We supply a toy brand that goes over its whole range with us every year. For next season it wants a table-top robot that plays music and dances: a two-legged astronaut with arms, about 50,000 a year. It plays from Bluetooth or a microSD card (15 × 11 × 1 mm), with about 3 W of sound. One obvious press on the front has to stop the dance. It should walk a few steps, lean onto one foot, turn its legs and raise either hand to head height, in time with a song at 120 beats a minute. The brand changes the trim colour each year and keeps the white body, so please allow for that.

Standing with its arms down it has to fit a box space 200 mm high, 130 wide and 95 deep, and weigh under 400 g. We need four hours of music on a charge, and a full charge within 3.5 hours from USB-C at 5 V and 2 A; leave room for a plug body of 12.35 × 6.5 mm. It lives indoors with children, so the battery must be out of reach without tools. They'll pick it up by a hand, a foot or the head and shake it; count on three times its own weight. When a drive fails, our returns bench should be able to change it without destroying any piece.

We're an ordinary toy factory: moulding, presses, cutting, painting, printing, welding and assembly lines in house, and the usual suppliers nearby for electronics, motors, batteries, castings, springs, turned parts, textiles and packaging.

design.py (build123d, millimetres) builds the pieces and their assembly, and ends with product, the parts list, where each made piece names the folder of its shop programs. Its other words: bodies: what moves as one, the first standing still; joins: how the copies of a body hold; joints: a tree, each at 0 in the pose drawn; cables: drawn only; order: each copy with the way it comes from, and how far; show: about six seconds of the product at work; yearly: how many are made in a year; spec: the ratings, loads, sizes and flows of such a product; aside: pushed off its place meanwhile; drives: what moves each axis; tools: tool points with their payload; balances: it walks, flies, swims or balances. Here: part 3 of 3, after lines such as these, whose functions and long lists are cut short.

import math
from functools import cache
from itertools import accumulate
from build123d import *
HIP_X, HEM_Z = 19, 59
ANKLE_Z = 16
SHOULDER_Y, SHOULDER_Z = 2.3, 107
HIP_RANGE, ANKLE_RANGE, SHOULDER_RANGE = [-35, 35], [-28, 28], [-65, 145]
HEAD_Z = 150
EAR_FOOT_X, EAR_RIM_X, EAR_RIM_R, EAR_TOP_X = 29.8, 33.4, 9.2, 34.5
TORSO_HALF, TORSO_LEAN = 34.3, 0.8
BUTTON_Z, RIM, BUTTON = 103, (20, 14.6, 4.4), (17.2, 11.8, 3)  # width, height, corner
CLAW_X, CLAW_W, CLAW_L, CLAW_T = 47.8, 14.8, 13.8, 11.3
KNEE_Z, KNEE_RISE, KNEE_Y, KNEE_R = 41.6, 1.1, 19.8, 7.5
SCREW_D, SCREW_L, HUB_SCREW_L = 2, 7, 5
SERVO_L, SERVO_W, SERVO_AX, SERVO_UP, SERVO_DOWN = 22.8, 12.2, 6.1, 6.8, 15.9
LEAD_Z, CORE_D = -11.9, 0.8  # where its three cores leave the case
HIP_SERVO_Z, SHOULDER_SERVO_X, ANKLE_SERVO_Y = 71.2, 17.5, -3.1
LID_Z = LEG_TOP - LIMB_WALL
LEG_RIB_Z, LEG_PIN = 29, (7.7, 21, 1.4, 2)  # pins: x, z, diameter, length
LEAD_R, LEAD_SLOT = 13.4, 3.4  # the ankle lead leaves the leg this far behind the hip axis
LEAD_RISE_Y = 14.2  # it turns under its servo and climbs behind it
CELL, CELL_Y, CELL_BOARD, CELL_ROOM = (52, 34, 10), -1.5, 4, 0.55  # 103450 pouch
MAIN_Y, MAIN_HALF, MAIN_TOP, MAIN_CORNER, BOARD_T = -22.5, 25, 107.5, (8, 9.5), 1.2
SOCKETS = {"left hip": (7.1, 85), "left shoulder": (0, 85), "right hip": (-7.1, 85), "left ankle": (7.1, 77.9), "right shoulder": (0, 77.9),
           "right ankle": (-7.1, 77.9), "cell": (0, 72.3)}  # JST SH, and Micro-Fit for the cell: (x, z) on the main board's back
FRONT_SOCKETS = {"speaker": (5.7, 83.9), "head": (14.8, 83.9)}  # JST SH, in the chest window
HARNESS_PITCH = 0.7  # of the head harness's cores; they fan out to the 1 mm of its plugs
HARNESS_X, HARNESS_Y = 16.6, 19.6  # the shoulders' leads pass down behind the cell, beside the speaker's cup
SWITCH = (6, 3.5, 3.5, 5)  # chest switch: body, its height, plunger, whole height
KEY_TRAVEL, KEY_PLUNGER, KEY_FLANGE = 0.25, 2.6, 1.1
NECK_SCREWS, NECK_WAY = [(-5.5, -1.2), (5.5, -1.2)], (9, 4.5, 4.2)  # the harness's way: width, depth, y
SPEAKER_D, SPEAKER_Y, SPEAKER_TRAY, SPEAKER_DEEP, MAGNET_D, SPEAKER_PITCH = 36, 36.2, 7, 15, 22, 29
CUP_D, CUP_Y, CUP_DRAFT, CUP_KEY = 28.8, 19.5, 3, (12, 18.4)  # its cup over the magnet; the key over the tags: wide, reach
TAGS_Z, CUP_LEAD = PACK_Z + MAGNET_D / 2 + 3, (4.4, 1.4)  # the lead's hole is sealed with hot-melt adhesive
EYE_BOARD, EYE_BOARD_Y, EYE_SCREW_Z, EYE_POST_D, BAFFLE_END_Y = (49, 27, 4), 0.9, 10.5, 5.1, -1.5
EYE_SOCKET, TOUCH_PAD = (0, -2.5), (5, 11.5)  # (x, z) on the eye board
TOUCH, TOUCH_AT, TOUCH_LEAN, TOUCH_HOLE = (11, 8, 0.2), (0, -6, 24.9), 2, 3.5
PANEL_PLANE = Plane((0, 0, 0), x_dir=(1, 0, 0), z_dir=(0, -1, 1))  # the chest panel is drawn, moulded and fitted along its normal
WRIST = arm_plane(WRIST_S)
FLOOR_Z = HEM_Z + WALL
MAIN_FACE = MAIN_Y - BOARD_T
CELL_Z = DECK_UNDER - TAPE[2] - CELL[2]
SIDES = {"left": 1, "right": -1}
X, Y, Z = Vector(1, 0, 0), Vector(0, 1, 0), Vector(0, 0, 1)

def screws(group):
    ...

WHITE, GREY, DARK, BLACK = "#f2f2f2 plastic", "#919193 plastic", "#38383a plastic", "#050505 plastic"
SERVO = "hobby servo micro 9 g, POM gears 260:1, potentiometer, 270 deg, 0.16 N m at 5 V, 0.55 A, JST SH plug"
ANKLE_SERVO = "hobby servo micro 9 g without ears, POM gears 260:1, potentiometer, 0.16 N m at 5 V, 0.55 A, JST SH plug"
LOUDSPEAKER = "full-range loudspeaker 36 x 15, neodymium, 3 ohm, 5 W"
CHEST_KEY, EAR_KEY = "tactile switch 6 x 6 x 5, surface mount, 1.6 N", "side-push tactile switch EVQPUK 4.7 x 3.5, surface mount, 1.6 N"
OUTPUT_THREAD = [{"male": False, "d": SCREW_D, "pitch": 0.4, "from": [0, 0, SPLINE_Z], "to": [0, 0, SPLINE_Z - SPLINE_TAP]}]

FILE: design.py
MADE = [
    ("ABS", WHITE, ["Torso floor", "Torso shell", "Servo frame", "Neck", "Head front", "Head rear", "Left arm front", "Left arm rear",
                    "Right arm front", "Right arm rear", "Leg front", "Leg rear", "Shoe"]),
    ("ABS", GREY, ["Chest panel", "Chest button", "Backpack", "Grille", "Ear", "Ear button", "Claw", "Knee pad", "Sole"]),
    ("ABS", "#1c1c1e plastic", ["Visor surround"]),
    ("ABS", BLACK, ["Left pupil", "Right pupil", "Light baffle", "Speaker cover"]),
    ("ABS", "chrome", ["Button rim"]),
    ("PC", "#000000 clear plastic", ["Visor"]),
    ("acrylic", "#20f0e8 plastic", ["Eye diffuser"]),
    ("acetal (POM)", DARK, ["Hip hub", "Leg hub", "Shoulder hub", "Ankle bush"]),
    ("rubber CR", "dark grey rubber", ["Sole pad", "Key pad"]),
    ("foam", "black foam", ["Cell tape", "Speaker gasket"]),
    ("copper", "copper", ["Touch plate"]),
    ("FR4", "green", ["Main board", "Eye board"]),
]
GLUED = [
    ("Button rim", "Chest panel"),  # solvent cement, ABS to ABS, on the unplated flange
    ("Visor", "Visor surround"), ("Eye diffuser", "Visor surround"),  # clear two-part epoxy, which does not craze PC or acrylic
    ("Left pupil", "Eye diffuser"), ("Right pupil", "Eye diffuser"),  # clear two-part epoxy
    ("Visor surround", "Head front"), ("Speaker cover", "Backpack"),  # soft contact adhesive, which lets them be prised off
    ("Chest panel", "Torso shell"), ("Grille", "Backpack"), ("Speaker gasket", "Backpack"),  # double-sided tape
    ("Light baffle", "Head front"), ("Touch plate", "Head front"),  # double-sided tape
]


def put(copies, way=None, travel=30):
    copies = [copies] if isinstance(copies, str) else copies
    return {"put": copies, "from": list(way), "travel": travel} if way is not None else {"put": copies}


def leg_steps(name, s, n):
    return [
        put(f"Hip hub-{n}", -Z), put(f"Hub screw-{n}", -Z), put(f"Leg front-{n}", -Y), put([f"Ankle servo-{n}", f"Ankle servo output-{n}"], Y, 40),
        put(f"Leg rear-{n}", Y), put(screws(f"{name} leg"), Y), put(f"Knee pad-{n}", -Y, 20),
        put(f"Leg hub-{n}", -Y, 10), put(f"Hub screw-{n + 2}", -Y, 10),
    ]


def foot_steps(name, s, n):
    return [put(f"Ankle bush-{n}", Y, 10), put(f"Shoe-{n}", s * X, 40), put(f"Sole-{n}", -Z), put(screws(f"{name} foot"), -Z, 10), put(f"Sole pad-{n}", -Z, 10)]


def arm_steps(name, s, n):
    return [
        put(f"Shoulder hub-{n}", s * X, 15), put(f"Hub screw-{n + 4}", s * X, 15),
        {"group": f"{name} arm", "steps": [put(f"{name.title()} arm front-1"), put(f"Claw-{n}", WRIST.y_dir, 20), put(f"{name.title()} arm rear-1", Y)]},
        put(f"@{name} arm", s * X, 15), put(screws(f"{name} arm"), -Z, 45),
    ]


def ear_steps(name, s, n):
    """An ear is cemented to the head's rear half; the front half then closes over its hooks."""
    return [{"group": f"{name} ear", "steps": [put(f"Ear-{n}"), put(f"Ear button-{n}", -s * X, 15), put(f"Key pad-{n}", -s * X, 10)]},
            put(f"@{name} ear", s * X, 15)]


def cores(d, colours, *points):
    """Cores side by side. Each point: its body, place, heading, and the step from one core to the next."""
    return [{"d": d, "finish": f"{colour} pvc", "through": [[body, list(Vector(p) + step * (k - (len(colours) - 1) / 2)), list(way)]
                            for body, p, way, step in points]} for k, colour in enumerate(colours)]

def socket(name, step=X, lead=10):
    """A servo's brown core takes contact 1, ground. That lies at +x in the upper row of sockets, and at -x in the lower, which is turned round."""
    x, z = SOCKETS[name]
    return [("torso", (x, MAIN_Y + lead, z), -Y, step), ("torso", (x, MAIN_Y + 0.1, z), -Y, step)]


def servo_leads(name, s):
    leg, x, back, out = f"{name} leg", s * HIP_X, SHOULDER_Y + SERVO_AX, ANKLE_SERVO_Y - LEAD_Z
    across, along, up, lane = X * CORE_D, Y * CORE_D, Z * CORE_D, SOCKETS[f"{name} hip"][0]
    case_end, bend, inward = ANKLE_Z - SERVO_AX, (LEAD_RISE_Y - out) / 2, -s * across
    ways = [
        [("torso", (x, SERVO_AX, HIP_SERVO_Z - LEAD_Z), Y, up), ("torso", (s * 14.3, 11, 83), -s * X, up),
         ("torso", (lane + s * 2, 5, 83.5), -Y, up), *socket(f"{name} hip", -X)],
        [(leg, (x, out, case_end), -Z, across), (leg, (x, out + bend, case_end - bend), Y, across), (leg, (x, LEAD_RISE_Y, case_end), Z, across),
         (leg, (x, LEAD_RISE_Y, LEG_RIB_Z + 2), Z, across), (leg, (x, LEAD_R, KNEE_Z), Z, along), (leg, (x, LEAD_R, 50), Z, across),
         (leg, (x, LEAD_R, LID_Z), Z, across),
         ("torso", (x, LEAD_R, FLOOR_Z + 1.5), Z, across), ("torso", (x, 16.5, 67), Z + Y / 2, across),
         ("torso", (s * 13.5, 17.5, 72), -s * X, s * up),  # a slack loop for the hip's swing
         ("torso", (lane + s * 3.5, 11, 74), -Y, s * up), ("torso", (lane + s, -3, 77.9), -Y, across), *socket(f"{name} ankle")],
        [("torso", (s * (SHOULDER_SERVO_X + LEAD_Z), back, SHOULDER_Z), Y, inward), ("torso", (s * 8, 14, SHOULDER_Z), Y + s * X, inward),
         ("torso", (s * 14.5, 17, 105), s * X + Y / 2 - Z, inward), ("torso", (s * HARNESS_X, HARNESS_Y, 99), -Z, inward),
         ("torso", (s * HARNESS_X, HARNESS_Y, 91), -Z, inward), ("torso", (s * 11, 15.5, 86.5), -s * X - Y - Z / 3, inward),
         ("torso", (s * 3, 4, SOCKETS[f"{name} shoulder"][1]), -Y, inward), *socket(f"{name} shoulder", -s * X)],
    ]
    return [core for way in ways for core in cores(CORE_D, ("brown", "red", "orange"), *way)]


def over_the_frame(name, s):
    """Forward over a shoulder servo, out through the chest window, and down the main board's front into a socket."""
    (x, z), lane = FRONT_SOCKETS[name], s * 13.8
    return [((lane, -8, 115.8), -Y), ((lane, -20, 113.3), -Y - Z / 2), ((lane, -26.8, 104), -Z - Y / 4), ((lane, -28.6, 94), -Z),
            (((x + lane) / 2, -30.6, z + 6), Vector(x - lane, -2, -9)), ((x, MAIN_FACE - 8.3, z + 2), -Z), ((x, MAIN_FACE - 6.3, z), Y), ((x, MAIN_FACE - 0.1, z), Y)]


def head_harness():
    """It joins like contacts. The eye board's socket looks to the rear and the main board's to the front, so it makes half a turn in the head."""
    *run, contacts = over_the_frame("head", 1)
    head = [((0, EYE_BACK + 0.1, EYE_SOCKET_Z), Y, -X), ((0, EYE_BACK + 7, EYE_SOCKET_Z), Y, -X), ((0, 15, 141), -Z, HARNESS_PITCH * Y)]
    neck = [((0, NECK_WAY[2], 127), -Z), ((0, NECK_WAY[2], 118), -Z), ((4, 1, 114.8), X - Y)]
    return [("torso", *point) for point in (*head, *[(p, way, HARNESS_PITCH * X) for p, way in neck + run], (*contacts, X))]


SIDE_NUMBERS = [(name, s, n) for n, (name, s) in enumerate(SIDES.items(), 1)]
DRIVE = {"rated": 0.053, "peak": 0.16, "speed": 600, "brake": False}  # the servo's own figures; a third of stall in steady use
EYE_BACK, EYE_SOCKET_Z = EYE_BOARD_Y + BOARD_T, HEAD_Z + EYE_SOCKET[1]

product = {
    "name": "Dancing speaker robot toy",
    "yearly": 50000,
    "pieces": {
        **{name: {"folder": name.lower().replace(" ", "_"), "material": material, "finish": finish} for material, finish, names in MADE for name in names},
        "Servo": {"bought": SERVO, "material": "PA6-GF30", "finish": "black plastic", "grams": 8.3},
        "Servo output": {"bought": SERVO, "material": "brass", "finish": "brass", "grams": 0.7, "threads": OUTPUT_THREAD},
        "Ankle servo": {"bought": ANKLE_SERVO, "material": "PA6-GF30", "finish": "black plastic", "grams": 8},
        "Ankle servo output": {"bought": ANKLE_SERVO, "material": "brass", "finish": "brass", "grams": 0.7, "threads": OUTPUT_THREAD},
        "Cell": {"bought": "lithium polymer pouch cell 103450, 3.7 V, 1.8 Ah, 5C, with protection board for 9 A, thermistor, 20 AWG cores and 5-way Micro-Fit plug",
                 "material": "foil pouch, lithium polymer", "finish": "silver foil", "grams": 35},
        "Speaker": {"bought": LOUDSPEAKER, "material": "zinc steel", "finish": "zinc steel", "grams": 25},
        "Speaker cone": {"bought": LOUDSPEAKER, "material": "paper", "finish": "black paper", "grams": 0.7},
        "Chest switch": {"bought": CHEST_KEY, "material": "PA6", "finish": "black plastic", "grams": 0.25},
        "Chest switch plunger": {"bought": CHEST_KEY, "material": "acetal (POM)", "finish": "grey plastic", "grams": 0.03},
        "Ear switch": {"bought": EAR_KEY, "material": "PA6", "finish": "steel", "grams": 0.06},
        "Ear switch plunger": {"bought": EAR_KEY, "material": "acetal (POM)", "finish": "black plastic", "grams": 0.01},
        "Screw": {"bought": f"TAPPING {SCREW_D}x{SCREW_L}"},
        "Hub screw": {"bought": f"ISO7045 M{SCREW_D}x{HUB_SCREW_L}"},  # with a nylon locking patch
    },
    "bodies": {
        "torso": ["Torso floor-1"],
        "chest key": ["Chest button-1", "Key pad-3", "Chest switch plunger-1"],
        **{body: copies for name, s, n in SIDE_NUMBERS for body, copies in {
            f"{name} leg": [f"Servo output-{n}", f"Hip hub-{n}", f"Hub screw-{n}", f"Leg front-{n}", f"Leg rear-{n}", f"Knee pad-{n}",
                            f"Ankle servo-{n}", *screws(f"{name} leg")],
            f"{name} foot": [f"Ankle servo output-{n}", f"Leg hub-{n}", f"Hub screw-{n + 2}", f"Ankle bush-{n}", f"Shoe-{n}", f"Sole-{n}",
                             f"Sole pad-{n}", *screws(f"{name} foot")],
            f"{name} arm": [f"Servo output-{n + 2}", f"Shoulder hub-{n}", f"Hub screw-{n + 4}", f"{name.title()} arm front-1", f"{name.title()} arm rear-1",
                            f"Claw-{n}", *screws(f"{name} arm")],
            f"{name} ear key": [f"Ear button-{n}", f"Key pad-{n}", f"Ear switch plunger-{n}"],
        }.items()},
    },
    "joins": [
        *[[a + "-1", b + "-1", "glue"] for a, b in GLUED],
        ["Key pad-3", "Chest button-1", "glue"],  # self-adhesive
        ["Chest switch-1", "Main board-1", "solder"],
        *[join for name, s, n in SIDE_NUMBERS for join in (
            [f"Ear switch-{n}", "Eye board-1", "solder"], [f"Knee pad-{n}", f"Leg front-{n}", "snap"],
            [f"Cell tape-{n}", "Servo frame-1", "glue"], [f"Cell tape-{n}", "Cell-1", "glue"],  # self-adhesive
            [f"Key pad-{n}", f"Ear button-{n}", "glue"], [f"Sole pad-{n}", f"Sole-{n}", "glue"],  # self-adhesive
            [f"Ear-{n}", "Head rear-1", "glue"], [f"Claw-{n}", f"{name.title()} arm front-1", "glue"],  # solvent cement, ABS to ABS
            [f"{name.title()} arm front-1", f"{name.title()} arm rear-1", "glue"])],  # solvent cement, ABS to ABS
    ],
    # The ends of the six axes' ranges are the controller's; the hips also have stops, at HIP_STOP. The feet can reach each other, so the controller
    # keeps this sum of degrees at 22 or less, which leaves 2 mm between them: the difference of the hips, half the larger hip,
    # and half of each ankle's roll on to its outer edge (left +, right -). The dance comes to 12.5 with its hips, and 22 up on the outer edges.
    # A key's range is its switch's travel; button and pad go on to KEY_STROKE, and the switch's own spring brings them back
    "joints": [
        *[joint for name, s, n in SIDE_NUMBERS for joint in (
            {"name": f"{name} hip", "type": "hinge", "on": "torso", "moves": f"{name} leg", "at": [s * HIP_X, 0, HEM_Z], "axis": [0, 0, 1], "range": HIP_RANGE},
            {"name": f"{name} ankle", "type": "hinge", "on": f"{name} leg", "moves": f"{name} foot", "at": [s * HIP_X, 0, ANKLE_Z],
             "axis": [0, 1, 0], "range": ANKLE_RANGE},
            {"name": f"{name} shoulder", "type": "hinge", "on": "torso", "moves": f"{name} arm", "at": [s * TORSO_HALF, SHOULDER_Y, SHOULDER_Z],
             "axis": [-1, 0, 0], "range": SHOULDER_RANGE},
            {"name": f"{name} ear key", "type": "slide", "on": "torso", "moves": f"{name} ear key", "at": [s * EAR_RIM_X, 0, HEAD_Z],
             "axis": [-s, 0, 0], "range": [0, KEY_TRAVEL]})],
        {"name": "chest key", "type": "slide", "on": "torso", "moves": "chest key", "at": [0, MAIN_FACE - SWITCH[3], BUTTON_Z], "axis": [0, 1, 0],
         "range": [0, KEY_TRAVEL]},
    ],
    "drives": [drive for name, s, n in SIDE_NUMBERS for drive in (
        {"joint": f"{name} hip", "by": [f"Servo-{n}", f"Servo output-{n}"], **DRIVE},
        {"joint": f"{name} ankle", "by": [f"Ankle servo-{n}", f"Ankle servo output-{n}"], **DRIVE},
        {"joint": f"{name} shoulder", "by": [f"Servo-{n + 2}", f"Servo output-{n + 2}"], **DRIVE})],
    "tools": [{"on": f"Claw-{n}", "at": list(WRIST.from_local_coords((s * (CLAW_X + 3), 0, -CLAW_L))), "payload_kg": 0}
              for name, s, n in SIDE_NUMBERS],  # the claws are ornaments
    "balances": True,  # it walks, and lifts its feet as it dances: by stored steps, without a balance sensor
    # Rails, all on the main board:
    #   VBUS    5 V, 2 A from USB-C, through a resettable fuse and a soft switch: the 0.8 A charger and, through diodes, VSYS and +5V. It never reaches the servos.
    #   VBAT    3.7 V from the cell: 0.45 A playing, 1.2 A dancing, and 7.5 A at 3.3 V with all six servos starting at full volume. Its fuse bears 8 A,
    #           its protection board 9 A and its plug 2 x 5 A. The lead also carries its thermistor, by which the charger stops under 0 and over 42 C.
    #   VSYS    VBUS while the lead is in, else VBAT: the 0.6 A regulator for +3V3, controller and card. So the charger feeds the cell alone, and ends its charge.
    #   +5V     2.1 A step-up on VBAT, off while the lead is in: amplifier (0.8 A for 3.5 W, 1.5 A in peaks) and eye board (0.15 A).
    #   VSERVO  5.1 V, 3.7 A step-up of its own on VBAT, switched by the controller and off while charging: six servos, 0.19 A each running, 0.55 A starting or stalled.
    #           The controller measures this current, and switches off if it lies 0.3 A over what the step asks for a second: a stalled servo warms by 0.5 K.
    # Each servo has its driver and potentiometer inside, and takes VSERVO behind a 0.5 A resettable fuse, ground and one pulse output by its own flat lead and socket.
    # The amplifier drives the speaker by the speaker lead. The head harness carries +5V, ground, lamp data, both ear keys and the crown's touch signal.
    # The chest key wakes the controller, or has it stop the dance and cut VSERVO. There are no brakes, and no emergency stop.
    "cables": [
        *[lead for name, s in SIDES.items() for lead in servo_leads(name, s)],
        *cores(1.4, ("white", "black", "red", "black", "red"), ("torso", (CELL[0] / 2, CELL_Y - 2, CELL_Z + 5), X, 1.5 * Y),
               ("torso", (30.7, CELL_Y - 2, CELL_Z + 0.3), -Z, 1.5 * Y), ("torso", (28.5, 4, 78), Y - Z / 2, 1.5 * Z),
               ("torso", (20, 11.5, 76.5), -X, 1.5 * Z), ("torso", (8, 14.5, 76), -X, 1.5 * Z), ("torso", (0, 7, 73), -Y, X + Z),
               *socket("cell", 3 * X, 19)),
        # two cores go to each of the speaker's tags, since a contact of its plug bears 1 A
        *cores(CORE_D, ("red", "red", "black", "black"), *[("torso", p, way, CORE_D * X) for p, way in (
            ((0, SPEAKER_Y + 1 - SPEAKER_TRAY, TAGS_Z), -Y), ((0, CUP_Y, TAGS_Z), -Y), ((0, 16.5, 108), Z), ((-4, 12, 115.5), -Y - X / 2),
            ((-13, 2, 115.8), -Y), *over_the_frame("speaker", -1))]),
        *cores(0.6, ("green", "blue", "white", "yellow", "black", "red"), *head_harness()),  # contacts 1 to 6: right key, left key, touch, lamps, ground, +5V
        *cores(0.8, ("yellow",), ("torso", (TOUCH_HOLE, TOUCH_AT[1], HEAD_Z + TOUCH_AT[2] - TOUCH[2]), -Z, X),
               ("torso", (TOUCH_PAD[0], -4.5, HEAD_Z + 15), -Z + Y / 3, X),
               ("torso", (TOUCH_PAD[0], EYE_BOARD_Y - 0.1, HEAD_Z + TOUCH_PAD[1]), Y, X)),
    ],
    "order": [
        put("Torso floor-1"), *[put([f"Servo-{n}", f"Servo output-{n}"], Z) for n in (1, 2)], put(screws("hips"), Z),
        *[step for side in SIDE_NUMBERS for step in leg_steps(*side)],
        {"group": "frame", "steps": [
            put("Servo frame-1"), *[put([f"Servo-{n}", f"Servo output-{n}"], Z) for n in (3, 4)],
            put(screws("shoulders")[:2], X), put(screws("shoulders")[2:], -X), put(["Cell tape-1", "Cell tape-2"], -Z, 50), put("Cell-1", -Z, 50),
            {"group": "main board", "steps": [put("Main board-1"), put(["Chest switch-1", "Chest switch plunger-1"], -Y, 10)]},
            put("@main board", -Y), put(screws("main board"), -Y)]},
        put("@frame", Z, 50), put(screws("floor"), -Z, 60),  # the works stand open: the servos and then the cell are plugged in from behind, and tried
        {"group": "backpack", "steps": [
            put("Backpack-1"), put("Speaker gasket-1", -Y), put(["Speaker-1", "Speaker cone-1"], -Y), put(screws("speaker"), -Y),
            put("Speaker cover-1", -Y), put("Grille-1", Y, 10)]},
        {"group": "shell", "steps": [put("Torso shell-1"), put("@backpack", Y), put(screws("backpack"), -Y, 70)]},
        put("@shell", Z, 60), put(screws("roof"), Z),  # the speaker's lead and the head's harness are plugged in through the chest window
        *[step for side in SIDE_NUMBERS for step in arm_steps(*side)],
        *[step for side in SIDE_NUMBERS for step in foot_steps(*side)],
        {"group": "chest", "steps": [put("Chest panel-1"), put("Button rim-1", Y, 10), put("Chest button-1", Y, 15), put("Key pad-3", Y, 10)]},
        put("@chest", PANEL_PLANE.z_dir, 50), put("Neck-1", Z, 10), put(screws("neck"), Z),
        {"group": "head rear", "steps": [put("Head rear-1"), *[step for side in SIDE_NUMBERS for step in ear_steps(*side)]]},
        put("@head rear", Y),
        {"group": "eye board", "steps": [put("Eye board-1"), *[put([f"Ear switch-{n}", f"Ear switch plunger-{n}"], -Y, 10) for n in (1, 2)]]},
        {"group": "head front", "steps": [
            put("Head front-1"), put("Touch plate-1", Y - Z / 10, 15), put("Light baffle-1", Y), put("@eye board", Y), put(screws("eye board"), Y)]},
        {**put("@head front", -Y), "aside": {f"{copy}-{n}": [s * KEY_TRAVEL, 0, 0] for name, s, n in SIDE_NUMBERS for copy in ("Ear button", "Key pad")}},
        put(screws("head"), -Y),
        {"group": "face", "steps": [
            put("Visor surround-1"), put("Eye diffuser-1", Y), put(["Left pupil-1", "Right pupil-1"], -Y, 15), put("Visor-1", -Y, 20)]},
        put("@face", -Y),
    ],
    "show": [
        {"move": {"chest key": KEY_TRAVEL}, "seconds": 0.2}, {"move": {"chest key": 0}, "light": True, "seconds": 0.2},
        {"move": {"left shoulder": 125, "right shoulder": -55, "left hip": 25, "right hip": 25}, "seconds": 0.9},
        {"move": {"left shoulder": -55, "right shoulder": 125, "left hip": -25, "right hip": -25}, "seconds": 1.1},
        {"move": {"left shoulder": 60, "right shoulder": 60, "left hip": 0, "right hip": 0}, "seconds": 0.6},
        {"move": {"left shoulder": 140, "right shoulder": 20, "left ankle": 18, "right ankle": 18}, "seconds": 0.7},
        {"move": {"left shoulder": 20, "right shoulder": 140, "left ankle": -18, "right ankle": -18}, "seconds": 0.8},
        {"move": {"left shoulder": 135, "right shoulder": 135, "left ankle": 22, "right ankle": -22}, "seconds": 0.7},  # up on the soles' outer edges
        {"move": {"left shoulder": 0, "right shoulder": 0, "left ankle": 0, "right ankle": 0}, "seconds": 0.8},
        *[{"move": {f"{name} ear key": way for name in SIDES}, "seconds": 0.2} for way in (KEY_TRAVEL, 0)],
    ],
    "spec": {"size": [113, 84, 178], "grams": 326, "volts": 3.7, "watts": 1.65, "run_hours": 4, "use": "toy"},
}
